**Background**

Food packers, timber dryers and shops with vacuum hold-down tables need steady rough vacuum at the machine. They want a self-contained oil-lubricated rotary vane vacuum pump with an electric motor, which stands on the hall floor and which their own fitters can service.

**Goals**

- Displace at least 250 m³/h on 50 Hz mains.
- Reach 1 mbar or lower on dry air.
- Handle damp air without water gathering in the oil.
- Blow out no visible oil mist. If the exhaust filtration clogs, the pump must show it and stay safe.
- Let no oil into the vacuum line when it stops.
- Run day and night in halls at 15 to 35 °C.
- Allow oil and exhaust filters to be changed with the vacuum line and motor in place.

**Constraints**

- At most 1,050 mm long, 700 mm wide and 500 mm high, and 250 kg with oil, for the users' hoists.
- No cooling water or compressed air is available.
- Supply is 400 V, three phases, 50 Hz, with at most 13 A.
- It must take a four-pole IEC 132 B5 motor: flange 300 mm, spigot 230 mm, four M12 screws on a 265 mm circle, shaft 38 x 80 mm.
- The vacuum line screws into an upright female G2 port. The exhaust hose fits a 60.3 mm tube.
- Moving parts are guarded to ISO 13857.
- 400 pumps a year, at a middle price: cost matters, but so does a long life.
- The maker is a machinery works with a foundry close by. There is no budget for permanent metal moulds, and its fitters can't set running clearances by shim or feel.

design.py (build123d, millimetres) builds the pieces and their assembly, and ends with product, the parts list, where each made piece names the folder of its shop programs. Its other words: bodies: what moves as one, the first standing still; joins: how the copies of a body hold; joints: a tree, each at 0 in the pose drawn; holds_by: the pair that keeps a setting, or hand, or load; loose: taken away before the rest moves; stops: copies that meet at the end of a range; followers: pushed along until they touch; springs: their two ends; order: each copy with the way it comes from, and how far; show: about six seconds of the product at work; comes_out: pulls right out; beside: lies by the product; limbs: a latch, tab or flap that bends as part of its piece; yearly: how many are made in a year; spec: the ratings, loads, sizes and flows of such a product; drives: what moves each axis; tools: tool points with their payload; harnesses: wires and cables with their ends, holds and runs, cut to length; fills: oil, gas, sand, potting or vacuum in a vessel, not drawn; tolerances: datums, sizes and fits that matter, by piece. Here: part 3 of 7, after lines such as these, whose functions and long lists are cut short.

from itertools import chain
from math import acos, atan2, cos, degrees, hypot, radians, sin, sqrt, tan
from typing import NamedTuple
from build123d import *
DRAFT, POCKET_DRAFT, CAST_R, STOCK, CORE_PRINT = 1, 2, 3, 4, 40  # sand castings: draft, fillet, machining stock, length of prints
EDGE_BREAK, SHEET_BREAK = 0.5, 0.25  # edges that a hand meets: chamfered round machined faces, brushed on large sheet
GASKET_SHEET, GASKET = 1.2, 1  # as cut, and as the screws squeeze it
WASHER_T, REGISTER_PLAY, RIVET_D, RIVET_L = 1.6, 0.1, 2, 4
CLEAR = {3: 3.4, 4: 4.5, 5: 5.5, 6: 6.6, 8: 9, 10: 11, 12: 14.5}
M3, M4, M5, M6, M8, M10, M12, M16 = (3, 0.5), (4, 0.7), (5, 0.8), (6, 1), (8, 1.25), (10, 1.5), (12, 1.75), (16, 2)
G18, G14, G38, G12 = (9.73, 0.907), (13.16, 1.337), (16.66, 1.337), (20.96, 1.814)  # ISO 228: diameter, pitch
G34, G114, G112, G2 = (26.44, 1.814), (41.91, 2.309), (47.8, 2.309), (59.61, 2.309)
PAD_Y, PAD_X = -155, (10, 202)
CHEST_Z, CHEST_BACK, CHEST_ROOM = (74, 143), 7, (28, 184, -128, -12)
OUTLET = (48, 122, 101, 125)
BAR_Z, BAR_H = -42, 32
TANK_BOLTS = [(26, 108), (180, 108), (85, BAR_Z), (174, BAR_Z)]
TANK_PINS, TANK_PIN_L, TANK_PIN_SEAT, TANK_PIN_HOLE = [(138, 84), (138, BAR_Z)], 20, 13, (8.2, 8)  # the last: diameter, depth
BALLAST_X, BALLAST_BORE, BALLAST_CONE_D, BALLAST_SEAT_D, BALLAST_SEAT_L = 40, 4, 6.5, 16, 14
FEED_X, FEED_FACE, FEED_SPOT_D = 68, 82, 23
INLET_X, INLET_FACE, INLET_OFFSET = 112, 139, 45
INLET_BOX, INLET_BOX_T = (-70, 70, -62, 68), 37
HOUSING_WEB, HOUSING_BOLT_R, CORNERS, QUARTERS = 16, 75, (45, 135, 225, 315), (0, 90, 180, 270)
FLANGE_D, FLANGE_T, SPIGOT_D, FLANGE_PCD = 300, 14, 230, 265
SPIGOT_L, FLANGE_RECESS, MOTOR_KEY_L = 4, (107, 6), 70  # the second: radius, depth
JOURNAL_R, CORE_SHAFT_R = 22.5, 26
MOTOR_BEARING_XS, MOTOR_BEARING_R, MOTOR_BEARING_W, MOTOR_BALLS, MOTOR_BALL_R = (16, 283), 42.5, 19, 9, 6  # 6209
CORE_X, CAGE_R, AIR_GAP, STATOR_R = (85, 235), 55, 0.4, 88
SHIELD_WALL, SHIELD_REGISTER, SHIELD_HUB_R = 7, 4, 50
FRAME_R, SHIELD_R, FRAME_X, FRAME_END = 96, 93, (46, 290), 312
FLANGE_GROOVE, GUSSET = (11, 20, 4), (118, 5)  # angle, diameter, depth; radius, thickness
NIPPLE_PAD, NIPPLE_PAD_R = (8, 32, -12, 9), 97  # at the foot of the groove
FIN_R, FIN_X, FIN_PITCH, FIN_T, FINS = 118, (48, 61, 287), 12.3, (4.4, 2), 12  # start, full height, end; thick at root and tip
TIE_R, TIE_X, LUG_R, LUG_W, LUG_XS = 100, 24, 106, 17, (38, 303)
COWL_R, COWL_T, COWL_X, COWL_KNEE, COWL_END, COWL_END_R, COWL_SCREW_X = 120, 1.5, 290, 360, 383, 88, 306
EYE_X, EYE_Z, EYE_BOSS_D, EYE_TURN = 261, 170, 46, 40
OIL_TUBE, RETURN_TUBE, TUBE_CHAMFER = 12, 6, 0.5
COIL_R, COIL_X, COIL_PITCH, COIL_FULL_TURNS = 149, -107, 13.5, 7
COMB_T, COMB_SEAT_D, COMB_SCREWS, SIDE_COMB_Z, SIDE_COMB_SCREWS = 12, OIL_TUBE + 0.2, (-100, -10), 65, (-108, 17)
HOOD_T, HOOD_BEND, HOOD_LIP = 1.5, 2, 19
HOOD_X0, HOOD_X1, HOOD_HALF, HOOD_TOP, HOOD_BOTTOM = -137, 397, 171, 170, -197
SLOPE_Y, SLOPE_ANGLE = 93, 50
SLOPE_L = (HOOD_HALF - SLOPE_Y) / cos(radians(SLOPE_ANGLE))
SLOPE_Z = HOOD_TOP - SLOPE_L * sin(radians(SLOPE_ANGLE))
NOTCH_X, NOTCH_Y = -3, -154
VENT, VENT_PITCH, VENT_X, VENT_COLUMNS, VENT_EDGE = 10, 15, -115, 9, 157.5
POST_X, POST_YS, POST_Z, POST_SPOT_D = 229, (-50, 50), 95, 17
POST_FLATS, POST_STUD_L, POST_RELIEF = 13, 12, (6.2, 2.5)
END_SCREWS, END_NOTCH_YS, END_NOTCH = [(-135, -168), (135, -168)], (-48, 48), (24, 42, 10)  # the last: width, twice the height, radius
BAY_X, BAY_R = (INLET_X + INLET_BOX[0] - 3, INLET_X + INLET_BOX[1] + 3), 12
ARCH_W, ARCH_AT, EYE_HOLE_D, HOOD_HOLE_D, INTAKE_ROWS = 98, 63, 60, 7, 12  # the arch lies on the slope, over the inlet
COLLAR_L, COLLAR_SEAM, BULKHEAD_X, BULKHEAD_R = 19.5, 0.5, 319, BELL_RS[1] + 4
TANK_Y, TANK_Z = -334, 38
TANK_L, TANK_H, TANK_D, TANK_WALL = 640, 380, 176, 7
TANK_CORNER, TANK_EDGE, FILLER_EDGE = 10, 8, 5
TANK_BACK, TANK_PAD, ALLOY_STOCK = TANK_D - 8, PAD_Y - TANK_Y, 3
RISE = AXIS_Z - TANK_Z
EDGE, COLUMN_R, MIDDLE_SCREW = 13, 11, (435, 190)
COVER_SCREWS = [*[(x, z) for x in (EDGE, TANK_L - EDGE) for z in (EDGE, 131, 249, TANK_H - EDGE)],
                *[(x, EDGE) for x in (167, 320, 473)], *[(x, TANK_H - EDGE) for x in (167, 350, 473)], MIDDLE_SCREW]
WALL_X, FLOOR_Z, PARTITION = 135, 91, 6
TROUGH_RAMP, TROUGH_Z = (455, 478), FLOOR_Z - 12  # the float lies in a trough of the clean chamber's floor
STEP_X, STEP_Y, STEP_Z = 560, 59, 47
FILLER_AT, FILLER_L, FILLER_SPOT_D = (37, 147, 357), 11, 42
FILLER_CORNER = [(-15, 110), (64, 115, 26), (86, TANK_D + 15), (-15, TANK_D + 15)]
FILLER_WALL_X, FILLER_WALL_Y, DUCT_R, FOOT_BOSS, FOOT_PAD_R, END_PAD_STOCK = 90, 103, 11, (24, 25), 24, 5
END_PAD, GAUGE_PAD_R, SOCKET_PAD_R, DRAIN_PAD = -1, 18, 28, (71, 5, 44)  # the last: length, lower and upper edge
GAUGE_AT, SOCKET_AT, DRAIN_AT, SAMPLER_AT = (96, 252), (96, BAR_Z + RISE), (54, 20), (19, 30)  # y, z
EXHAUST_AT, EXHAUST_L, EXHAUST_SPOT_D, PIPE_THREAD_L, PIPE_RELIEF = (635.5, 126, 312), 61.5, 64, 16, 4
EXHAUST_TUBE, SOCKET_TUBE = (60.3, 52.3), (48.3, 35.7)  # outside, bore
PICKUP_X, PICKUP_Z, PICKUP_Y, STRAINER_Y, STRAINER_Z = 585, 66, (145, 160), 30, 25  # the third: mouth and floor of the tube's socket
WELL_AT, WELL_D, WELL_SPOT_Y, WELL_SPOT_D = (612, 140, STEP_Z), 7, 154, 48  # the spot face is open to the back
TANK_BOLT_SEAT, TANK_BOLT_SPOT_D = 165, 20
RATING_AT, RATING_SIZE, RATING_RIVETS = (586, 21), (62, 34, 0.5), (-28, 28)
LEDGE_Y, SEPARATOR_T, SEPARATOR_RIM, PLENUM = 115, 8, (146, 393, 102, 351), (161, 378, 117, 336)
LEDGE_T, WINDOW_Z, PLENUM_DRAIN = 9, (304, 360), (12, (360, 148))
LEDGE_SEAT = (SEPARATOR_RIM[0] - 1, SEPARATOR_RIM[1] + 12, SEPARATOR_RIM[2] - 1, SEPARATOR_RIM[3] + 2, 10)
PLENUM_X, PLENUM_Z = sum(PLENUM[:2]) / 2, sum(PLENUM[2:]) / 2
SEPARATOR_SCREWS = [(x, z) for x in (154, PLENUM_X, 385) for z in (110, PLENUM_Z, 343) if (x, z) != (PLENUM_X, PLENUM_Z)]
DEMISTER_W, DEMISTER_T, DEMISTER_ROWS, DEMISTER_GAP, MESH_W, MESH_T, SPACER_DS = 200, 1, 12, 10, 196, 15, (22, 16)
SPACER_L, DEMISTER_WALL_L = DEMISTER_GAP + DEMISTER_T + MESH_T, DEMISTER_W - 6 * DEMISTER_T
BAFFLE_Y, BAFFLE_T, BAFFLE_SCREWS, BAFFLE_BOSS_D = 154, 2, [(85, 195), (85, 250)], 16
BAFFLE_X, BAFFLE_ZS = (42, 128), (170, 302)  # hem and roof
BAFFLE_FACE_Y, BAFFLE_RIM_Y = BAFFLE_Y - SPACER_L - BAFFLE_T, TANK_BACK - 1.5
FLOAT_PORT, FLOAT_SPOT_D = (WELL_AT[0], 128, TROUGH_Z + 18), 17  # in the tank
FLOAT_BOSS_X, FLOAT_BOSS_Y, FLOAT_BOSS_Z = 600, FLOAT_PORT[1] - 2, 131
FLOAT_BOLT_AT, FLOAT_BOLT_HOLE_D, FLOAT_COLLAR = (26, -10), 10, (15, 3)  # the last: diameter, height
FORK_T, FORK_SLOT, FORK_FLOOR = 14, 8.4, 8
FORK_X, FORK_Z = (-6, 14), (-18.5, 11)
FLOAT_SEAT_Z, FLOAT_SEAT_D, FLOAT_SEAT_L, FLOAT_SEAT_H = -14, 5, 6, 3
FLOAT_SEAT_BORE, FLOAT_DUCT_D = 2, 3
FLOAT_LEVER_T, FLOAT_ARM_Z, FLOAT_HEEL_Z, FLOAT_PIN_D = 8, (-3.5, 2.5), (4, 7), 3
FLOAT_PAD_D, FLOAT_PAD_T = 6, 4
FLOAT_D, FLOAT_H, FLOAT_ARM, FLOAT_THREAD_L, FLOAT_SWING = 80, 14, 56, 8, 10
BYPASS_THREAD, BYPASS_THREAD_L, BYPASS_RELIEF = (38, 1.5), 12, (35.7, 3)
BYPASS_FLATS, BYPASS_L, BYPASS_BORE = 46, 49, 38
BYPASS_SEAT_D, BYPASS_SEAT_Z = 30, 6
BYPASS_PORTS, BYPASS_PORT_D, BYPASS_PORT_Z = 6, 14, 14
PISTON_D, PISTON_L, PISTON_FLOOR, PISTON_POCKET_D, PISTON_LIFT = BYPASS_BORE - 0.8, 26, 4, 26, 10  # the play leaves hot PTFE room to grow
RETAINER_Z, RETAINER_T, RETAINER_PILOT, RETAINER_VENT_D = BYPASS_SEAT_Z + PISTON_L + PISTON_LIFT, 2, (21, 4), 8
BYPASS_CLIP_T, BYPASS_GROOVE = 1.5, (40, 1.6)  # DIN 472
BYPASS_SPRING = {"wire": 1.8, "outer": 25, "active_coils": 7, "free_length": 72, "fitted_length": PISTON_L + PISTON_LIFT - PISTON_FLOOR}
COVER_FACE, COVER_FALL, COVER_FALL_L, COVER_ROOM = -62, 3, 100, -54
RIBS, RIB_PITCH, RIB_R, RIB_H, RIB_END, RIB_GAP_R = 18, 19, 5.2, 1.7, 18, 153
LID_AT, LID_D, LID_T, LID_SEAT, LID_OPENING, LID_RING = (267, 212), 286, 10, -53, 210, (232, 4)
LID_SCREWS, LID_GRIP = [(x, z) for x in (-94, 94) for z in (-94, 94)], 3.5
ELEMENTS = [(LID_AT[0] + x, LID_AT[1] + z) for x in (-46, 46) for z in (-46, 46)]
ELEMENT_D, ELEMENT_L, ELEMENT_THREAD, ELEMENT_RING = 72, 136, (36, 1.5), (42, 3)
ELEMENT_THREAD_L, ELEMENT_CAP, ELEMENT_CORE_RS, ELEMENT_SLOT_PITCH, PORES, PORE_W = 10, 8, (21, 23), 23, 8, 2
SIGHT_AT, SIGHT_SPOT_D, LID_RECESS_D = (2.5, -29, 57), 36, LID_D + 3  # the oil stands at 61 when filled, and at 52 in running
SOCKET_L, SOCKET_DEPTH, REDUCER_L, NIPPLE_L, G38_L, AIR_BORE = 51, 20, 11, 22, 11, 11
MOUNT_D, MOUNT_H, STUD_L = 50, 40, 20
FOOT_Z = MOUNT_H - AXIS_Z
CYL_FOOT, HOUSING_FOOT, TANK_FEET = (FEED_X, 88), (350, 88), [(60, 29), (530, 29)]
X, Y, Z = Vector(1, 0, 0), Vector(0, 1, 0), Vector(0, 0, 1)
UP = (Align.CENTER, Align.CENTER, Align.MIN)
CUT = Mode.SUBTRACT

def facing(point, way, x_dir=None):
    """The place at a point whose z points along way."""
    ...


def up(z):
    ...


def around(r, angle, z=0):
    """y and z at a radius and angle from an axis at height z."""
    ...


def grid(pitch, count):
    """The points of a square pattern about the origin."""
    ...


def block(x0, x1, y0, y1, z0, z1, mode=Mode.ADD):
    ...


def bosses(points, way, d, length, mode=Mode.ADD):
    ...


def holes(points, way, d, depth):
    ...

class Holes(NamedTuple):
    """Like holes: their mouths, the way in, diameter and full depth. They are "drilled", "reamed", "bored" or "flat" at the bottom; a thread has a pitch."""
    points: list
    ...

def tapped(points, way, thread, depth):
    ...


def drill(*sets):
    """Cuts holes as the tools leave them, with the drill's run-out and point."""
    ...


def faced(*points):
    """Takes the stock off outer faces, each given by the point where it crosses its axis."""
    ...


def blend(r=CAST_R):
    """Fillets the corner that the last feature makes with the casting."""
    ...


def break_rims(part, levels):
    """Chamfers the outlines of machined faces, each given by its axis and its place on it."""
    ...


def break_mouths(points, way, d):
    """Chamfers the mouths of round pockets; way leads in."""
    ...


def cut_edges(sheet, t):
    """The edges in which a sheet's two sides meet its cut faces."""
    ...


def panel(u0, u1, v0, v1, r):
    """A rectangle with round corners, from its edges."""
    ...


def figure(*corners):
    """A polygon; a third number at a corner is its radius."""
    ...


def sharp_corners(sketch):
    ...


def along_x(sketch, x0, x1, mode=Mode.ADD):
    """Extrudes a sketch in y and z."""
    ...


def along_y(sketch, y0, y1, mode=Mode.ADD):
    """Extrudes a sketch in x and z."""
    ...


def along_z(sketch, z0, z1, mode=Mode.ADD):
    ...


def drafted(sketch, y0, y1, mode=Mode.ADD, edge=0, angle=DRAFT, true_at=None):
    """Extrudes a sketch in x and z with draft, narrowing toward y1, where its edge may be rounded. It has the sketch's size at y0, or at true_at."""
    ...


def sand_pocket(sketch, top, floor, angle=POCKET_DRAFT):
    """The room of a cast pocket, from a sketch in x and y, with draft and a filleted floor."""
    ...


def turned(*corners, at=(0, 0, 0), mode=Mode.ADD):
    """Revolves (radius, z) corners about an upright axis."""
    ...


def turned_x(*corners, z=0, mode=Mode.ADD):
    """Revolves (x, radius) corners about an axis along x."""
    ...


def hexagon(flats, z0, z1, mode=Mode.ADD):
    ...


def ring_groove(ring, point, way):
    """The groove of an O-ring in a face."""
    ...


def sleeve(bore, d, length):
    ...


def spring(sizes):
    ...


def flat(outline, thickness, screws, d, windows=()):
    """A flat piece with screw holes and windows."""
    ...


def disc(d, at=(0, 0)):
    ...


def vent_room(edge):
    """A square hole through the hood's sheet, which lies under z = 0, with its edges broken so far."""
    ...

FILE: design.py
def hood_sheet(edge=0):
    """The hood as it is punched and bent, or with its cut edges broken."""
    t, r, lean = HOOD_T, HOOD_BEND, radians(SLOPE_ANGLE)
    # each flat: its outer plane, with x along the shaft and z outward
    front = Plane(origin=(0, -HOOD_HALF, 0), x_dir=X, z_dir=-Y)
    top = Plane.XY.offset(HOOD_TOP)
    slope = Plane(origin=(0, SLOPE_Y, HOOD_TOP), x_dir=X, z_dir=(0, sin(lean), cos(lean)))
    back = Plane(origin=(0, HOOD_HALF, 0), x_dir=X, z_dir=Y)
    columns = [VENT_X + k * VENT_PITCH for k in range(VENT_COLUMNS)]
    rows = [k * VENT_PITCH - VENT_EDGE for k in range(round(2 * VENT_EDGE / VENT_PITCH) + 1)]
    vents = [(front, [(x, v) for x in columns for v in rows if x < NOTCH_X - VENT]),
             (top, [(x, v) for x in columns for v in rows if v < SLOPE_Y and (x < NOTCH_X - VENT or v > NOTCH_Y)]),
             (slope, [(x, SLOPE_L / 2 + k * VENT_PITCH) for x in columns for k in range(-3, 4)]),
             (back, [(x, v) for x in columns for v in rows if v > VENT_PITCH - SIDE_COMB_Z])]
    lip = figure((HOOD_X1 - 6, 0), (HOOD_X1, 0, r + t), (HOOD_X1, -HOOD_LIP), (HOOD_X1 - t, -HOOD_LIP), (HOOD_X1 - t, -t, r), (HOOD_X1 - 6, -t))
    with BuildPart() as part:
        along_x(figure((-HOOD_HALF, HOOD_BOTTOM), (-HOOD_HALF, HOOD_TOP, r + t), (SLOPE_Y, HOOD_TOP, r + t), (HOOD_HALF, SLOPE_Z, r + t),
                       (HOOD_HALF, HOOD_BOTTOM), (HOOD_HALF - t, HOOD_BOTTOM), (HOOD_HALF - t, SLOPE_Z - t * tan(radians(45) - lean / 2), r),
                       (SLOPE_Y - t * tan(lean / 2), HOOD_TOP - t, r), (t - HOOD_HALF, HOOD_TOP - t, r), (t - HOOD_HALF, HOOD_BOTTOM)),
                HOOD_X0 + t, HOOD_X1 - 5)
        for plane, v0, v1 in ((top, NOTCH_Y, SLOPE_Y - r), (slope, r, SLOPE_L - r), (back, r - SLOPE_Z, -HOOD_BOTTOM)):
            extrude(plane * (Plane.XZ.offset(-v0) * lip), v1 - v0, dir=plane.y_dir)
        mitres = [Pos(HOOD_X1, SLOPE_Y, HOOD_TOP) * Rot(-SLOPE_ANGLE / 2, 0, 0), Pos(HOOD_X1, HOOD_HALF, SLOPE_Z) * Rot(-45 - SLOPE_ANGLE / 2, 0, 0)]
        with Locations(*mitres):
            Box(9, 0.5, 3 * HOOD_LIP, mode=CUT)
        block(NOTCH_X, HOOD_X1, -HOOD_HALF, NOTCH_Y, HOOD_BOTTOM, HOOD_TOP, CUT)
        # the bay for the inlet housing is open below, so that the hood lifts off with the vacuum line in place
        extrude(slope * panel(INLET_X - ARCH_W / 2, INLET_X + ARCH_W / 2, ARCH_AT, ARCH_AT + 2 * ARCH_W, ARCH_W / 2 - 1), -8, mode=CUT)
        along_y(panel(*BAY_X, HOOD_BOTTOM - 2 * BAY_R, INLET_BOX[3] + 2, BAY_R), HOOD_HALF - t, HOOD_HALF, CUT)
        holes([(EYE_X, 0, HOOD_TOP)], -Z, EYE_HOLE_D, t)
        holes([(POST_X, y, HOOD_TOP) for y in POST_YS], -Z, HOOD_HOLE_D, t)
        holes([(x, HOOD_HALF, SIDE_COMB_Z) for x in SIDE_COMB_SCREWS], -Y, HOOD_HOLE_D, t)
        if edge:
            # the brushes don't reach into the mitres
            reached = cut_edges(part, t).filter_by(lambda e: all((e @ 0.5 - mitre.position).length > HOOD_LIP for mitre in mitres))
            chamfer(reached, edge)
        vent = vent_room(edge)
        add([plane.location * Pos(u, v) * vent for plane, places in vents for u, v in places], mode=CUT)
    return part.part


def make_hood():
    """One punched sheet: front skirt, top, slope and back, with lips at the motor's end."""
    return hood_sheet(SHEET_BREAK)


def hood_end_sheet(edge=0):
    """The hood's end as it is punched, or with its cut edges broken."""
    r = HOOD_BEND + HOOD_T
    with BuildPart() as part:
        with BuildSketch():
            add(figure((-HOOD_HALF, HOOD_BOTTOM), (HOOD_HALF, HOOD_BOTTOM), (HOOD_HALF, SLOPE_Z, r), (SLOPE_Y, HOOD_TOP, r), (-HOOD_HALF, HOOD_TOP, r)))
            with Locations(*END_SCREWS):
                Circle(HOOD_HOLE_D / 2, mode=CUT)
            with Locations(*[(y, HOOD_BOTTOM) for y in END_NOTCH_YS]):
                RectangleRounded(*END_NOTCH, mode=CUT)
        extrude(amount=HOOD_T)
        if edge:
            chamfer(cut_edges(part, HOOD_T), edge)
        vent = vent_room(edge)
        add([Pos(y, z, HOOD_T) * vent for y, z in grid(VENT_PITCH, INTAKE_ROWS) if abs(y) + abs(z) < INTAKE_ROWS * VENT_PITCH / sqrt(2)], mode=CUT)
    return part.part


def make_hood_end():
    """Welded into the hood; its grille is the fan's intake."""
    return hood_end_sheet(SHEET_BREAK)


def make_fan_collar():
    """Rolled strip, welded to the hood's end; it keeps the fan's air from slipping out ahead of the coil"""
    with BuildPart() as part:
        add(sleeve(2 * COIL_R, 2 * (COIL_R + HOOD_T), COLLAR_L))
        block(-COLLAR_SEAM, 0, -2 * COIL_R, 0, 0, COLLAR_L, CUT)
    return part.part


def make_hood_bulkhead():
    """Parts the coupling fan's intake from its outlet; it is open below, and lifts off with the hood"""
    t, r, lean = HOOD_T, BULKHEAD_R, radians(SLOPE_ANGLE)
    back, top = HOOD_HALF - t, HOOD_TOP - t
    with BuildPart() as part:
        with BuildSketch():
            add(figure((NOTCH_Y, 0, 5), (r, 0), (r, FOOT_Z, 5), (back, FOOT_Z), (back, SLOPE_Z - t * tan(radians(45) - lean / 2), 5),
                       (SLOPE_Y - t * tan(lean / 2), top, 5), (NOTCH_Y, top)))
            Circle(r, mode=CUT)
        extrude(amount=t)
    return part.part


POST_H = HOOD_TOP - HOOD_T - POST_Z
POST_STUD = [(M8[0] / 2 - 1, -POST_STUD_L), (M8[0] / 2, 1 - POST_STUD_L), (M8[0] / 2, 0)]
POST_THREAD = tapped([(0, 0, POST_H)], -Z, M6, 12)


def make_hood_post():
    """Hexagon spacer from the drive end plate up to the hood"""
    with BuildPart() as part:
        hexagon(POST_FLATS, 0, POST_H)
        turned((0, -POST_STUD_L), *POST_STUD, (0, 0))
        add(facing((0, 0, 0), -Z) * sleeve(POST_RELIEF[0], POST_FLATS, POST_RELIEF[1]), mode=CUT)
        drill(POST_THREAD)
    return part.part


# ---------------------------------------------------------------- tank

def chambers():
    """The wet chamber with the sump, and the clean chamber, as they lie in the joint face."""
    low, right, high, (rib_x, rib_z) = TANK_WALL, TANK_L - TANK_WALL, TANK_H - TANK_WALL, MIDDLE_SCREW
    floor = [(TROUGH_RAMP[0], FLOOR_Z), (TROUGH_RAMP[1], TROUGH_Z), (right, TROUGH_Z)]
    with BuildSketch() as rooms:
        add(figure((low, low), (right, low), *reversed(floor), (WALL_X, FLOOR_Z, 6 + PARTITION), (WALL_X, high), (low, high)))
        add(figure((WALL_X + PARTITION, FLOOR_Z + PARTITION), *[(x, z + PARTITION) for x, z in floor], (right, high), (rib_x + PARTITION / 2, high),
                   (rib_x + PARTITION / 2, rib_z), (rib_x - PARTITION / 2, rib_z), (rib_x - PARTITION / 2, high), (WALL_X + PARTITION, high)))
        with Locations(*COVER_SCREWS):
            Circle(COLUMN_R, mode=CUT)
        fillet(sharp_corners(rooms), 7)
    return rooms.sketch


def wall_pad(face, way, thickness):
    """A pad on a side of the tank, from its outer face inward. It runs to the parting, and has draft from there."""
    with BuildPart() as pad:
        extrude(face, thickness, dir=way)
        draft(pad.faces().sort_by(Axis((0, 0, 0), way))[0], Plane(origin=(0, -STOCK, 0), z_dir=Y), DRAFT)
    add(pad.part)


def tank_form():
    """The casting's outside, drawn along y from the joint face, with its machining stock."""
    joint, pad, floor = -STOCK, TANK_PAD + ALLOY_STOCK, FILLER_AT[2] + 2
    with BuildPart() as part:
        drafted(panel(0, TANK_L, 0, TANK_H, TANK_CORNER), joint, TANK_D, edge=TANK_EDGE, true_at=0)
        # recessed filler corner, and the step over the return banjo
        corner = sand_pocket(figure(*FILLER_CORNER), TANK_H + 5, floor)
        add(corner.rotate(Axis(FILLER_AT, X), -DRAFT), mode=CUT)
        blend(FILLER_EDGE)
        drafted(panel(STEP_X, TANK_L + 20, -20, STEP_Z - 2, 6), TANK_D + 1, STEP_Y, CUT, edge=CAST_R, true_at=WELL_AT[1])
        blend(2)
        # pads for the cylinder and the oil pickup
        for sketch in (panel(*PAD_X, BAR_Z - BAR_H / 2 + RISE, CHEST_Z[1] + RISE, 6), disc(FEED_SPOT_D, (PICKUP_X, PICKUP_Z))):
            drafted(sketch, TANK_D - 1, pad, angle=10, true_at=TANK_PAD)
            blend(2)
        # pads for gauge, ballast socket and drain
        length, low, high = DRAIN_PAD
        outlines = [figure((joint, z - r - 2), (y + r, z - r, r - 1), (y + r, z + r, r - 1), (joint, z + r + 2))
                    for (y, z), r in ((GAUGE_AT, GAUGE_PAD_R), (SOCKET_AT, SOCKET_PAD_R))]
        for outline in [*outlines, figure((joint, low - 1.5), (length, low, 12), (length, high - 4, 12), (joint, high + 2))]:
            wall_pad(Plane.YZ.offset(END_PAD - END_PAD_STOCK) * outline, X, 3 * TANK_WALL)
            blend()
        # pads for the feet
        r = FOOT_PAD_R
        for x, y in TANK_FEET:
            wall_pad(up(-ALLOY_STOCK) * figure((x - r - 2, joint), (x + r + 2, joint), (x + r, y + r, r - 1), (x - r, y + r, r - 1)), Z, TANK_WALL)
            blend(2)
    return part.part


def clean_core(outline):
    """The clean chamber, and the plenum behind the ledge for the separator plate"""
    front, rear, back, side = LEDGE_Y - ALLOY_STOCK, LEDGE_Y + LEDGE_T, TANK_BACK + 1, SEPARATOR_RIM[1]
    with BuildPart() as core:
        drafted(outline, -STOCK, TANK_BACK, edge=CAST_R + 1, true_at=0)
        along_z(figure((0, front), (side, front, 4), (side + 1, back), (side - PARTITION - 1, back), (side - PARTITION - 1, rear, 4), (0, rear)),
                0, TANK_H, CUT)
        blend()
        for x, _, z in SEPARATOR_SEATS:
            drafted(disc(15, (x, z)), LEDGE_Y, LEDGE_Y + 21, CUT, edge=2, angle=POCKET_DRAFT)
            blend(2)
        drafted(panel(*PLENUM, 10), front - 1, rear + 15, true_at=LEDGE_Y)
        # bosses for the exhaust pipe and the float valve
        add(facing(EXHAUST_AT, -X) * sleeve(G2[0] - 10, G2[0] + 14, PIPE_THREAD_L), mode=CUT)
        blend()
        drafted(panel(FLOAT_BOSS_X, TANK_L, TROUGH_Z - 5, FLOAT_BOSS_Z, 5), back, FLOAT_BOSS_Y, CUT, edge=CAST_R)
        blend(2)
    return core.part


def wet_core(outline):
    """The wet chamber and the sump, less the bosses that stand in them"""
    (socket_y, socket_z), back = SOCKET_AT, TANK_BACK + 1
    with BuildPart() as core:
        drafted(outline, -STOCK, TANK_BACK, edge=CAST_R + 1, true_at=0)
        bosses([(0, *SOCKET_AT)], X, G112[0] + 14, PIPE_THREAD_L + 15, CUT)
        blend()
        # filler corner, step, oil pickup, well of the clean chamber, ballast gallery
        for sketch, y in ((panel(-10, FILLER_WALL_X, FILLER_AT[2] - FILLER_L - 1, TANK_H + 10, 8), FILLER_WALL_Y),
                          (panel(STEP_X - TANK_WALL - 2, TANK_L + 10, -10, STEP_Z + TANK_WALL, 10), STEP_Y - TANK_WALL),
                          (panel(PICKUP_X - 14, TANK_L, STEP_Z - 5, FLOOR_Z + 10, 5), PICKUP_Y[0]),
                          (panel(WELL_AT[0] - DUCT_R, TANK_L, STEP_Z - 5, FLOOR_Z + 10, 5), WELL_AT[1] - DUCT_R),
                          (panel(0, BALLAST_X + DUCT_R, socket_z - DUCT_R, socket_z + DUCT_R, 8), socket_y - 10)):
            drafted(sketch, back, y, CUT, edge=CAST_R)
            blend()
        bosses([(x, y, 0) for x, y in TANK_FEET], Z, *FOOT_BOSS, CUT)
        blend()
        for at in BAFFLE_SCREWS:
            drafted(disc(BAFFLE_BOSS_D, at), back, BAFFLE_Y - ALLOY_STOCK, CUT, angle=5, true_at=BAFFLE_Y)
            blend()
    return core.part


def tank_core():
    """Both chambers on one print"""
    clean, wet = chambers().faces().sort_by(SortBy.AREA, reverse=True)
    with BuildPart() as core:
        add([clean_core(clean), wet_core(wet)])
        for x, z in TANK_BOLTS:
            drafted(disc(TANK_BOLT_SPOT_D, (x, z + RISE)), TANK_BACK + 1, TANK_BOLT_SEAT - ALLOY_STOCK, CUT, angle=20, true_at=TANK_BOLT_SEAT)
            blend(2)
        # the window above the baffle joins wet chamber and plenum, which drains to the sump
        along_z(disc(*PLENUM_DRAIN), FLOOR_Z - PARTITION, FLOOR_Z + 2 * PARTITION)
        along_x(panel(LEDGE_Y + LEDGE_T + 4, TANK_BACK - 5, *WINDOW_Z, 6), WALL_X - 4, WALL_X + PARTITION + 4)
        # prints: over the joint face, and through the port from the valve chest
        drafted(panel(3, TANK_L - 3, 3, TANK_H - 3, TANK_CORNER), -STOCK, -STOCK - CORE_PRINT, angle=5)
        drafted(Pos(0, RISE) * panel(*OUTLET, 8), TANK_BACK - 1, TANK_PAD + CORE_PRINT / 2, true_at=TANK_PAD)
    return core.part


TANK_FOOT_SEATS = [(x, y, MOUNT_H - TANK_Z) for x, y in TANK_FEET]
TANK_BOLT_SEATS = [(x, TANK_BOLT_SEAT, z + RISE) for x, z in TANK_BOLTS]
SEPARATOR_SEATS = [(x, LEDGE_Y, z) for x, z in SEPARATOR_SCREWS]
BAFFLE_SEATS = [(x, BAFFLE_Y, z) for x, z in BAFFLE_SCREWS]
PICKUP = [(PICKUP_X, TANK_PAD, PICKUP_Z)]
# spot faces: middles, the way out, diameter
TANK_SPOTS = {
    "filler": ([FILLER_AT], Z, FILLER_SPOT_D),
    "exhaust": ([EXHAUST_AT], X, EXHAUST_SPOT_D),
    "return banjo": ([(WELL_AT[0], WELL_SPOT_Y, STEP_Z)], -Z, WELL_SPOT_D),
    "feet": (TANK_FOOT_SEATS, -Z, MOUNT_D + 2),
    "screws": (TANK_BOLT_SEATS, -Y, TANK_BOLT_SPOT_D + 6),
    "baffle": (BAFFLE_SEATS, -Y, BAFFLE_BOSS_D + 10),
    "float valve": ([FLOAT_PORT], -Y, FLOAT_SPOT_D),
}
TANK_RIMS = {"joint": (Axis.Y, 0), "end pads": (Axis.X, END_PAD), "back pads": (Axis.Y, TANK_PAD)}
TANK_HOLES = {  # the ports are ISO 228
    "joint": [tapped([(x, 0, z) for x, z in COVER_SCREWS], Y, M8, 21)],
    "back": [Holes([(x, TANK_PAD, z) for x, _, z in TANK_BOLT_SEATS], -Y, CLEAR[10], TANK_PAD - TANK_BOLT_SEAT + STOCK),
             Holes([(x, TANK_PAD, z + RISE) for x, z in TANK_PINS], -Y, *TANK_PIN_HOLE),
             Holes([(BALLAST_X, TANK_PAD, SOCKET_AT[1])], -Y, 8, TANK_PAD - SOCKET_AT[0]),
             Holes(PICKUP, -Y, 9, TANK_PAD - PICKUP_Y[0] + 1), tapped(PICKUP, -Y, G14, 14)],
    "inside": [tapped(SEPARATOR_SEATS, Y, M6, 13), tapped(BAFFLE_SEATS, Y, M6, 13.5), tapped([FLOAT_PORT], Y, G18, 10),
               Holes([(PICKUP_X, PICKUP_Y[0], PICKUP_Z)], Y, OIL_TUBE + 0.1, PICKUP_Y[1] - PICKUP_Y[0], "flat")],
    "top": [tapped([FILLER_AT], -Z, G34, FILLER_L + 5),
            Holes([(RATING_AT[0] + x, RATING_AT[1], TANK_H) for x in RATING_RIVETS], -Z, RIVET_D, RIVET_L + 0.5)],
    "bottom": [tapped(TANK_FOOT_SEATS, Z, M10, 13), Holes([WELL_AT], Z, WELL_D, FLOAT_PORT[2] - STEP_Z), tapped([WELL_AT], Z, G18, 10)],
    "ends": [tapped([(END_PAD, *GAUGE_AT)], X, G14, 14), Holes([(END_PAD, *GAUGE_AT)], X, 6, 30),
             tapped([(END_PAD, *DRAIN_AT)], X, G12, 30), tapped([(END_PAD, *SAMPLER_AT)], X, G38, 20),
             Holes([(END_PAD, *SOCKET_AT)], X, G112[0], PIPE_THREAD_L + 1, "flat", G112[1]), Holes([(END_PAD, *SOCKET_AT)], X, 10, BALLAST_X + 4),
             tapped([EXHAUST_AT], -X, G2, PIPE_THREAD_L + 5)],
}


def make_tank():
    """Cast aluminium, open toward the cover."""
    with BuildPart() as part:
        add(tank_form())
        add(tank_core(), mode=CUT)
        split(bisect_by=Plane.ZX)
        faced(X * END_PAD, Y * TANK_PAD)
        along_y(panel(*LEDGE_SEAT), LEDGE_Y - 2 * STOCK, LEDGE_Y, CUT)
        for points, way, d in TANK_SPOTS.values():
            holes(points, way, d, 2 * STOCK)
        break_rims(part, TANK_RIMS.values())
        drill(*chain(*TANK_HOLES.values()))
    return part.part


def make_cover_gasket():
    return flat(panel(0, TANK_L, 0, TANK_H, TANK_CORNER), GASKET_SHEET, COVER_SCREWS, CLEAR[8], [chambers()])


def cover_mouth(x):
    """y of the outer face at a cover screw."""
    return COVER_FACE + (2.5 if x in (EDGE, TANK_L - EDGE) else 0)


def cover_seat(x):
    """y of the counterbore's floor under a cover screw."""
    return cover_mouth(x) + 8.5


def cover_rib(x0, x1, z):
    """A low round bead that runs out where the face falls away, and ends in a nose elsewhere."""
    left = [(x0, 0.8), (COVER_FALL_L - 20, RIB_R)] if x0 == RIB_END else [(x0, RIB_R, RIB_R - 1)]
    right = [(TANK_L - COVER_FALL_L + 20, RIB_R), (x1, 0.8)] if x1 == TANK_L - RIB_END else [(x1, RIB_R, RIB_R - 1)]
    axis = (0, COVER_FACE - RIB_H + RIB_R, z)
    with BuildPart() as rib:
        revolve(Pos(axis) * figure((x0, 0), *left, *right, (x1, 0)), Axis(axis, X))
    return rib.part


def cover_form():
    """The casting's outside, drawn along y from the joint face, with its machining stock."""
    lid_x, lid_z = LID_AT
    ribs = []
    for z in (TANK_H / 2 + (k - (RIBS - 1) / 2) * RIB_PITCH for k in range(RIBS)):
        if abs(z - lid_z) > RIB_GAP_R:
            ribs.append(cover_rib(RIB_END, TANK_L - RIB_END, z))
            continue
        gap = sqrt(RIB_GAP_R ** 2 - (abs(z - lid_z) - RIB_R) ** 2)
        start = MIDDLE_SCREW[0] + 15 if abs(z - MIDDLE_SCREW[1]) < RIB_PITCH else lid_x + gap
        ribs += [cover_rib(RIB_END, lid_x - gap, z), cover_rib(start, TANK_L - RIB_END, z)]
    with BuildPart() as part:
        drafted(panel(0, TANK_L, 0, TANK_H, TANK_CORNER), STOCK - GASKET, COVER_FACE - 1, true_at=-GASKET)
        along_z(figure((-1, COVER_FACE + COVER_FALL), (COVER_FALL_L, COVER_FACE, 2000), (TANK_L - COVER_FALL_L, COVER_FACE, 2000),
                       (TANK_L + 1, COVER_FACE + COVER_FALL), (TANK_L + 1, COVER_FACE - 5), (-1, COVER_FACE - 5)), 0, TANK_H, CUT)
        fillet(part.edges().filter_by(lambda e: e.center().Y < COVER_FACE + 2 * COVER_FALL), 3)
        add(ribs)
        drafted(disc(LID_RECESS_D - 2 * ALLOY_STOCK, LID_AT), COVER_FACE, LID_SEAT - ALLOY_STOCK, CUT, edge=CAST_R, angle=5)
    return part.part


def cover_cores():
    """One for each chamber, with its print, less the bosses for lid and sight glass"""
    joint, (_, sight_y, sight_z), sight_r = STOCK - GASKET, SIGHT_AT, SIGHT_SPOT_D / 2 + 1
    with BuildPart() as cores:
        for room in chambers().faces():
            drafted(room, joint, COVER_ROOM, edge=CAST_R + 1, angle=1.5)
            drafted(room, joint, joint + CORE_PRINT, angle=POCKET_DRAFT)
        drafted(disc(LID_D + 14, LID_AT), COVER_ROOM - 1, LID_SEAT + 8, CUT, edge=CAST_R + 1, angle=10)
        blend(2)
        for x, _, z in LID_SEATS:
            drafted(disc(16, (x, z)), LID_SEAT, LID_SEAT + 24, CUT, edge=2, angle=POCKET_DRAFT)
            blend()
        drafted(panel(3, 14, sight_z - sight_r, sight_z + sight_r, 4), COVER_ROOM - 1, sight_y + sight_r, CUT, edge=2, angle=POCKET_DRAFT)
        blend(2)
        drafted(disc(LID_OPENING, LID_AT), LID_SEAT + 10, COVER_FACE - CORE_PRINT / 2, angle=5, true_at=LID_SEAT)
    return cores.solids()


LID_SEATS = [(LID_AT[0] + x, LID_SEAT, LID_AT[1] + z) for x, z in LID_SCREWS]
COVER_HOLES = {
    "joint": [Holes([(x, -GASKET, z) for x, z in COVER_SCREWS], -Y, CLEAR[8], -COVER_ROOM)],
    "heads": [Holes([(x, COVER_FACE - RIB_H, z) for x, z in COVER_SCREWS if cover_seat(x) == y], Y, 15, y - COVER_FACE + RIB_H, "flat")
              for y in (cover_seat(EDGE), cover_seat(TANK_L / 2))],
    "lid": [tapped(LID_SEATS, Y, M6, 15)],
    "sight glass": [tapped([SIGHT_AT], X, G34, 15)],
}
COVER_RIM = (Axis.Y, -GASKET)
COVER_MOUTHS = {  # middles, the way in, diameter
    "heads": ([(x, cover_mouth(x), z) for x, z in COVER_SCREWS], Y, COVER_HOLES["heads"][0].d),
    "lid": ([(LID_AT[0], COVER_FACE, LID_AT[1])], Y, LID_RECESS_D),
    "sight glass": ([((-GASKET - SIGHT_AT[1]) * tan(radians(DRAFT)), *SIGHT_AT[1:])], X, SIGHT_SPOT_D),
}


def make_tank_cover():
    """Cast aluminium, ribbed, with the opening for the mist filters."""
    with BuildPart() as part:
        add(cover_form())
        add(cover_cores(), mode=CUT)
        block(-1, TANK_L + 1, -GASKET, STOCK, -1, TANK_H + 1, CUT)
        holes([(LID_AT[0], LID_SEAT, LID_AT[1])], -Y, LID_RECESS_D, 12)
        holes([SIGHT_AT], -X, SIGHT_SPOT_D, STOCK)
        drill(*chain(*COVER_HOLES.values()))
        break_rims(part, [COVER_RIM])
        for mouths in COVER_MOUTHS.values():
            break_mouths(*mouths)
    return part.part


def lid_casting():
    with BuildPart() as part:
        turned((0, -ALLOY_STOCK), (LID_D / 2 + 0.1, -ALLOY_STOCK), (LID_D / 2 - 0.3, LID_T, 3), (0, LID_T))
    return part.part


LID_HOLES = [Holes([(x, y, 0) for x, y in LID_SCREWS], Z, CLEAR[6], LID_GRIP + 2),
             Holes([(x, y, LID_T) for x, y in LID_SCREWS], -Z, 11.5, LID_T - LID_GRIP, "flat")]
LID_RIM = (Axis.Z, 0, True)


def make_service_lid():
    """It comes off to change the mist filters."""
    with BuildPart() as part:
        add(lid_casting())
        split(bisect_by=Plane.XY)
        ring_groove(LID_RING, (0, 0, 0), Z)
        drill(*LID_HOLES)
        break_rims(part, [LID_RIM])
        break_mouths(*LID_HOLES[1].mouths)
    return part.part


DEMISTER_SCREWS = grid((DEMISTER_ROWS - 1) * VENT_PITCH, 2)

SEPARATOR_HOLES = [Holes([(*at, SEPARATOR_T) for at in SEPARATOR_SCREWS], -Z, CLEAR[6], SEPARATOR_T + 0.5),
                   tapped([(*at, SEPARATOR_T) for at in ELEMENTS], -Z, ELEMENT_THREAD, SEPARATOR_T + 3.5),
                   tapped([(*LID_AT, SEPARATOR_T)], -Z, BYPASS_THREAD, SEPARATOR_T + 3.5),
                   tapped([(PLENUM_X + x, PLENUM_Z + z, SEPARATOR_T) for x, z in DEMISTER_SCREWS], -Z, M6, SEPARATOR_T + 2.5)]


def make_separator_plate():
    """Carries the four mist filters and the bypass valve in front, and the demister behind"""
    with BuildPart() as part:
        along_z(panel(*SEPARATOR_RIM, 10), 0, SEPARATOR_T)
        drill(*SEPARATOR_HOLES)
    return part.part


def make_separator_gasket():
    return flat(panel(*SEPARATOR_RIM, 10), GASKET_SHEET, SEPARATOR_SCREWS, CLEAR[6], [panel(*PLENUM, 10)])


def perforate(z, rows, corner_d):
    """Punches a demister sheet that lies at a height: square holes, and a round one at each corner."""
    with BuildSketch(Plane.XY.offset(z)) as field:
        with Locations(*[p for p in grid(VENT_PITCH, rows) if p not in DEMISTER_SCREWS]):
            Rectangle(VENT, VENT)
        with Locations(*DEMISTER_SCREWS):
            Circle(corner_d / 2)
    extrude(field.sketch, DEMISTER_T, mode=CUT)


def make_demister_tray():
    """Holds the mesh that takes the drops out of the gas ahead of the mist filters; origin on the separator plate's back"""
    t, w, rim, floor = DEMISTER_T, DEMISTER_W / 2, 0.5, SPACER_L
    channel = figure((-w, rim), (t - w, rim), (t - w, floor, t), (w - t, floor, t), (w - t, rim), (w, rim), (w, floor + t, 2 * t), (-w, floor + t, 2 * t))
    with BuildPart() as part:
        along_x(channel, -DEMISTER_WALL_L / 2, DEMISTER_WALL_L / 2)
        along_y(channel, -DEMISTER_WALL_L / 2, DEMISTER_WALL_L / 2)
        perforate(floor, DEMISTER_ROWS, CLEAR[6])
    return part.part


def make_demister_grid():
    """Keeps the mesh off the filters' mouths"""
    with BuildPart() as part:
        Box(MESH_W, MESH_W, DEMISTER_T, align=UP)
        perforate(0, DEMISTER_ROWS - 2, SPACER_DS[1] + 0.5)
    return part.part


SPACER_OUTSIDE = [(SPACER_DS[1] / 2 - 0.3, SPACER_L), (SPACER_DS[1] / 2, SPACER_L - 0.3), (SPACER_DS[1] / 2, DEMISTER_GAP), (SPACER_DS[0] / 2, DEMISTER_GAP)]


def make_demister_spacer():
    """Its collar carries the grid, and its end the tray; two more carry the baffle"""
    with BuildPart() as part:
        turned(*SPACER_OUTSIDE, (SPACER_DS[0] / 2, 0), (CLEAR[6] / 2, 0), (CLEAR[6] / 2, SPACER_L))
    return part.part


def make_demister_pad():
    rows = DEMISTER_ROWS - 2
    with BuildPart() as part:
        add(flat(panel(-MESH_W / 2, MESH_W / 2, -MESH_W / 2, MESH_W / 2, 2), MESH_T, DEMISTER_SCREWS, SPACER_DS[1] + 0.5))
        with GridLocations(VENT_PITCH, 0, rows, 1):
            Box(PORE_W, DEMISTER_ROWS * VENT_PITCH, MESH_T, align=UP, mode=CUT)
    return part.part


def make_baffle():
    """A hood over the port from the valve chest: roof and cheeks reach the tank's wall, so that the blast leaves only downward"""
    t, face, rim, (x0, x1), (hem, roof) = BAFFLE_T, BAFFLE_FACE_Y, BAFFLE_RIM_Y, BAFFLE_X, BAFFLE_ZS
    corner = 2 * t + 0.5
    with BuildPart() as part:
        along_z(figure((x0, rim), (x0, face, 2 * t), (x1, face, 2 * t), (x1, rim), (x1 - t, rim), (x1 - t, face + t, t), (x0 + t, face + t, t), (x0 + t, rim)),
                hem, roof - corner)
        along_x(figure((face, hem), (face + t, hem), (face + t, roof - t, t), (rim, roof - t), (rim, roof), (face, roof, 2 * t)), x0 + corner, x1 - corner)
        holes([(x, face, z) for x, z in BAFFLE_SCREWS], Y, CLEAR[6], t)
    return part.part


def pipe_end(size, tube):
    """Radius and z of a tube's male thread, from its end to the shoulder at z = 0."""
    return [(size[0] / 2 - 1.5, -PIPE_THREAD_L), (size[0] / 2, 1.5 - PIPE_THREAD_L), (size[0] / 2, 0), (tube[0] / 2, 0)]


def pipe_mouth(tube, length):
    return [(tube[0] / 2 - 0.5, length), (tube[0] / 2, length - 0.5)]


def relief_d(size):
    return round(size[0] - 1.4 * size[1], 1)


def threaded_pipe(size, tube, length):
    outside, bore = tube
    with BuildPart() as part:
        turned(*pipe_end(size, tube), *reversed(pipe_mouth(tube, length)), (bore / 2, length), (bore / 2, -PIPE_THREAD_L))
        add(Pos(0, 0, -PIPE_RELIEF) * sleeve(relief_d(size), outside, PIPE_RELIEF), mode=CUT)
    return part.part


EXHAUST_MOUTH_R = EXHAUST_TUBE[0] / 2 - 2
EXHAUST_FLARE = [(EXHAUST_MOUTH_R + EDGE_BREAK, EXHAUST_L), (EXHAUST_MOUTH_R, EXHAUST_L - EDGE_BREAK), (EXHAUST_TUBE[1] / 2, EXHAUST_L - 12)]


def make_exhaust_pipe():
    """Tube 60.3 with an ISO 228 G2 thread and a flared mouth."""
    with BuildPart() as part:
        add(threaded_pipe(G2, EXHAUST_TUBE, EXHAUST_L))
        turned((0, EXHAUST_L), *EXHAUST_FLARE, (0, 0), mode=CUT)
    return part.part


SOCKET_RELIEF_D = G114[0] + 0.4


def make_ballast_socket():
    """Tube 48.3: ISO 228 G1 1/2 into the tank, G1 1/4 for the reducer."""
    with BuildPart() as part:
        add(threaded_pipe(G112, SOCKET_TUBE, SOCKET_L))
        holes([(0, 0, SOCKET_L)], -Z, G114[0], SOCKET_DEPTH)
        holes([(0, 0, SOCKET_L - SOCKET_DEPTH)], Z, SOCKET_RELIEF_D, PIPE_RELIEF)
    return part.part


def riveted_plate(size, rivets):
    length, width, t = size
    return flat(panel(-length / 2, length / 2, -width / 2, width / 2, 2), t, [(x, 0) for x in rivets], RIVET_D + 0.2)


def make_rating_plate():
    return riveted_plate(RATING_SIZE, RATING_RIVETS)


# ---------------------------------------------------------------- float valve and bypass valve

FORK_BACK = FORK_T / 2 + FLOAT_COLLAR[1]
FLOAT_SEAT_AT, FLOAT_PAD_X = (FORK_FLOOR, 0, FLOAT_SEAT_Z), FORK_FLOOR - FLOAT_SEAT_H
FORK_HOLES = {
    "bolt": Holes([(FLOAT_BOLT_AT[0], FORK_BACK, FLOAT_BOLT_AT[1])], -Y, FLOAT_BOLT_HOLE_D, FORK_BACK + FORK_T / 2 + 0.3),
    "pin": Holes([(0, FORK_T / 2, 0)], -Y, FLOAT_PIN_D - 0.02, FORK_T + 0.5, "reamed"),
    "seat": Holes([FLOAT_SEAT_AT], X, FLOAT_SEAT_D, FLOAT_SEAT_L + 0.5, "reamed"),
    "duct": Holes([FLOAT_SEAT_AT], X, FLOAT_DUCT_D, FLOAT_BOLT_AT[0] - FORK_FLOOR),
}


def fork_outline():
    (x0, x1), (z0, z1), (bolt_x, bolt_z) = FORK_X, FORK_Z, FLOAT_BOLT_AT
    r = bolt_z - z0
    return figure((x0, z0, 2), (bolt_x + r, z0, r - 1), (bolt_x + r, bolt_z + r, r - 1), (x1, bolt_z + r, 7), (x1, z1, 3), (x0, z1, 6))


def make_float_valve_body():
    """A hollow bolt holds it over the tank's well; its fork carries the lever"""
    with BuildPart() as part:
        along_y(fork_outline(), -FORK_T / 2, FORK_T / 2)
        bosses(FORK_HOLES["bolt"].points, -Y, *FLOAT_COLLAR)
        block(FORK_X[0], FORK_FLOOR, -FORK_SLOT / 2, FORK_SLOT / 2, *FORK_Z, CUT)
        drill(*FORK_HOLES.values())
    return part.part


FLOAT_SEAT_SHANK = [(FLOAT_SEAT_D / 2 - 0.2, -FLOAT_SEAT_L), (FLOAT_SEAT_D / 2 + 0.015, 0.6 - FLOAT_SEAT_L), (FLOAT_SEAT_D / 2 + 0.015, 0),
                    (FLOAT_SEAT_D / 2 + 1, 0)]
FLOAT_SEAT_NOSE = [(FLOAT_SEAT_BORE / 2 + 0.6, FLOAT_SEAT_H), (FLOAT_SEAT_D / 2 + 1, 1)]


def make_float_valve_seat():
    """Pressed into the floor of the fork"""
    with BuildPart() as part:
        turned(*FLOAT_SEAT_SHANK, *reversed(FLOAT_SEAT_NOSE), (FLOAT_SEAT_BORE / 2, FLOAT_SEAT_H), (FLOAT_SEAT_BORE / 2, -FLOAT_SEAT_L))
    return part.part


FLOAT_LEVER_HOLES = {
    "pin": Holes([(0, FLOAT_LEVER_T / 2, 0)], -Y, FLOAT_PIN_D + 0.06, FLOAT_LEVER_T + 0.5, "reamed"),
    "pad": Holes([(FLOAT_PAD_X - 1, 0, FLOAT_SEAT_Z)], -X, FLOAT_PAD_D - 0.4, FLOAT_PAD_T - 1, "flat"),
    "float": Holes([(-FLOAT_ARM, 0, FLOAT_ARM_Z[1])], -Z, CLEAR[4], FLOAT_ARM_Z[1] - FLOAT_ARM_Z[0] + 0.5),
}


def float_lever_outline():
    """Arm, leg and heel; the heel lies flat on the fork's floor when the float is up."""
    (low, high), end, leg, toe = FLOAT_ARM_Z, -FLOAT_ARM - 6, FLOAT_PAD_X - 1, FLOAT_SEAT_Z - FLOAT_LEVER_T / 2
    heel, crest = (Vector(FORK_FLOOR, z).rotate(Axis.Z, FLOAT_SWING) for z in FLOAT_HEEL_Z)
    return figure((end, low), (-leg, low, 5), (-leg, toe, 2), (leg, toe), (leg, FLOAT_SEAT_Z / 2, 5), (heel.X, heel.Y), (crest.X, crest.Y),
                  (-leg, crest.Y, 5), (-4 * leg, high, 10), (end, high))


def make_float_lever():
    """Bell crank: the float's weight presses the pad on the seat, so that no air follows the oil"""
    with BuildPart() as part:
        along_y(float_lever_outline(), -FLOAT_LEVER_T / 2, FLOAT_LEVER_T / 2)
        drill(*FLOAT_LEVER_HOLES.values())
    return part.part


def make_float_pad():
    """Pressed into the lever's leg"""
    with BuildPart() as part:
        Cylinder(FLOAT_PAD_D / 2, FLOAT_PAD_T, align=UP)
    return part.part


def make_float():
    """It lifts the pad against the suction when it lies 8 deep in the oil; origin in its top"""
    with BuildPart() as part:
        turned((0, 0), (FLOAT_D / 2, 0, 3), (FLOAT_D / 2, -FLOAT_H, 3), (0, -FLOAT_H))
        holes([(0, 0, 0)], -Z, M4[0], FLOAT_THREAD_L)
    return part.part


BYPASS_STUD = [(BYPASS_THREAD[0] / 2 - 1.2, -BYPASS_THREAD_L), (BYPASS_THREAD[0] / 2, 1.2 - BYPASS_THREAD_L), (BYPASS_THREAD[0] / 2, 0)]
BYPASS_ROOM = [(BYPASS_BORE / 2 + 0.6, BYPASS_L), (BYPASS_BORE / 2, BYPASS_L - 1), (BYPASS_BORE / 2, BYPASS_SEAT_Z), (BYPASS_SEAT_D / 2, BYPASS_SEAT_Z)]
BYPASS_OUTLETS = [Holes([(*around(BYPASS_FLATS / 2, a), BYPASS_PORT_Z)], Vector(*around(-1, a)), BYPASS_PORT_D, (BYPASS_FLATS - BYPASS_BORE) / 2 + 2)
                  for a in range(0, 360, 360 // BYPASS_PORTS)]


def make_bypass_body():
    """Lets the gas past the mist filters when they are clogged; origin under its hexagon"""
    with BuildPart() as part:
        hexagon(BYPASS_FLATS, 0, BYPASS_L)
        turned((0, -BYPASS_THREAD_L), *BYPASS_STUD, (0, 0))
        add(facing((0, 0, 0), -Z) * sleeve(BYPASS_RELIEF[0], BYPASS_FLATS, BYPASS_RELIEF[1]), mode=CUT)
        turned((0, BYPASS_L), *BYPASS_ROOM, (BYPASS_SEAT_D / 2, -BYPASS_THREAD_L), (0, -BYPASS_THREAD_L), mode=CUT)
        holes([(0, 0, RETAINER_Z + RETAINER_T)], Z, *BYPASS_GROOVE)
        drill(*BYPASS_OUTLETS)
    return part.part


PISTON_NOSE = [(BYPASS_SEAT_D / 2 + 1.5, 0), (PISTON_D / 2, 2.3)]


def make_bypass_piston():
    """Its face seals on the seat, and its skirt stops on the retainer"""
    with BuildPart() as part:
        turned((0, 0), *PISTON_NOSE, (PISTON_D / 2, PISTON_L), (0, PISTON_L))
        holes([(0, 0, PISTON_FLOOR)], Z, PISTON_POCKET_D, PISTON_L)
    return part.part


def make_bypass_spring():
    """Presses the piston on its seat with 42 N"""
    return spring(BYPASS_SPRING)


RETAINER_OUTSIDE = [(RETAINER_PILOT[0] / 2 - 0.5, -RETAINER_PILOT[1]), (RETAINER_PILOT[0] / 2, 1 - RETAINER_PILOT[1]), (RETAINER_PILOT[0] / 2, 0),
                    (BYPASS_BORE / 2 - 0.1, 0), (BYPASS_BORE / 2 - 0.1, RETAINER_T)]


def make_bypass_retainer():
    """Centres the spring, and vents the room behind the piston"""
    with BuildPart() as part:
        turned(*RETAINER_OUTSIDE, (RETAINER_VENT_D / 2, RETAINER_T), (RETAINER_VENT_D / 2, -RETAINER_PILOT[1]))
    return part.part


# ---------------------------------------------------------------- bought: motor and coupling

def motor_fins():
    """Four sets of parallel, tapered fins."""
    (start, full, end), (root, tip) = FIN_X, FIN_T
    with BuildSketch() as section:
        for y in ((k - (FINS - 1) / 2) * FIN_PITCH for k in range(FINS)):
            low, high = sqrt(FRAME_R ** 2 - y ** 2) - 3, sqrt(FIN_R ** 2 - y ** 2) + 2
            with PolarLocations(0, len(QUARTERS)):
                Polygon((y - root / 2, low), (y + root / 2, low), (y + tip / 2, high), (y - tip / 2, high), align=None)
    with BuildPart() as fins:
        along_x(section.sketch, start, end)
        turned_x((start, 0), (start, FRAME_R - 6), (full, FIN_R, 4), (end - 2, FIN_R, 4), (end, FRAME_R - 6), (end, 0), mode=Mode.INTERSECT)
    return fins.part


def shield_inside(joint, bearing, way):
    """x and radius of a shield's inside, from its joint with the frame, over the shoulder of its bearing, to the shaft; way points into the motor."""
    floor, lip, mouth, seat = bearing - 2 * way, joint + SHIELD_REGISTER * way, bearing + (MOTOR_BEARING_W + 2) * way, MOTOR_BEARING_R
    return [(joint, SHIELD_R), (joint, STATOR_R), (lip, STATOR_R), (lip, STATOR_R - SHIELD_REGISTER), (floor, SHIELD_R - SHIELD_WALL - 3, 4),
            (floor, SHIELD_HUB_R + 1, 4), (mouth, SHIELD_HUB_R), (mouth, seat), (bearing, seat), (bearing, seat - 4), (floor, seat - 4),
            (floor, JOURNAL_R + 0.3)]


def tie_lugs(x0, x1):
    """The four lugs of a shield, bored for the tie bolts."""
    for angle in QUARTERS:
        along_x(Rot(0, 0, angle) * panel(-LUG_W / 2, LUG_W / 2, SHIELD_R - SHIELD_WALL - 2, LUG_R, 4), x0, x1)
    holes([(TIE_X - 2, *around(TIE_R, a)) for a in QUARTERS], X, M6[0], FRAME_END)


def make_motor_flange():
    """IEC 132 B5 flange shield. Most pieces of the motor have their origin in the middle of its face."""
    (recess_r, recess), (groove_angle, groove_d, groove_sink), (gusset_r, gusset_t) = FLANGE_RECESS, FLANGE_GROOVE, GUSSET
    spigot, groove_way, root = SPIGOT_D / 2 - 0.01, Vector(0, *around(1, groove_angle)), SHIELD_R - SHIELD_WALL
    gusset = figure((FLANGE_T, root), (FLANGE_T, gusset_r), (FRAME_X[0], FRAME_R + 4), (FRAME_X[0], root))
    with BuildPart() as part:
        turned_x((recess, JOURNAL_R + 0.3), (recess, recess_r, 2), (-SPIGOT_L, recess_r), (-SPIGOT_L, spigot - 1), (1 - SPIGOT_L, spigot), (0, spigot),
                 (0, FLANGE_D / 2, 1), (FLANGE_T, FLANGE_D / 2, 3), (FLANGE_T, SHIELD_R - 3, 8), *shield_inside(FRAME_X[0], MOTOR_BEARING_XS[0], 1))
        holes([X * (FLANGE_T + groove_d / 2 - groove_sink) + groove_way * NIPPLE_PAD_R], groove_way, groove_d, FLANGE_D / 2)
        extrude(Rot(-groove_angle, 0, 0) * up(root) * panel(*NIPPLE_PAD, 5), NIPPLE_PAD_R - root)
        tie_lugs(FLANGE_T - 1, LUG_XS[0])
        for angle in CORNERS:
            extrude(Rot(angle, 0, 0) * gusset, gusset_t / 2, both=True)
        holes([(0, *around(FLANGE_PCD / 2, a)) for a in CORNERS], X, CLEAR[12], FLANGE_T)
    return part.part


def make_motor_end_shield():
    """With the four posts that carry the cowl."""
    top = COWL_R - COWL_T - 0.2
    with BuildPart() as part:
        turned_x((FRAME_END, JOURNAL_R + 0.3), (FRAME_END, SHIELD_R), *shield_inside(FRAME_X[1], MOTOR_BEARING_XS[1] + MOTOR_BEARING_W, -1))
        tie_lugs(FRAME_X[1] + 2, LUG_XS[1])
        for angle in CORNERS:
            post, inward = [(COWL_SCREW_X, *around(top, angle))], (0, *around(-1, angle))
            bosses(post, inward, 11, top - STATOR_R)
            holes(post, inward, M5[0], 12.3)
    return part.part
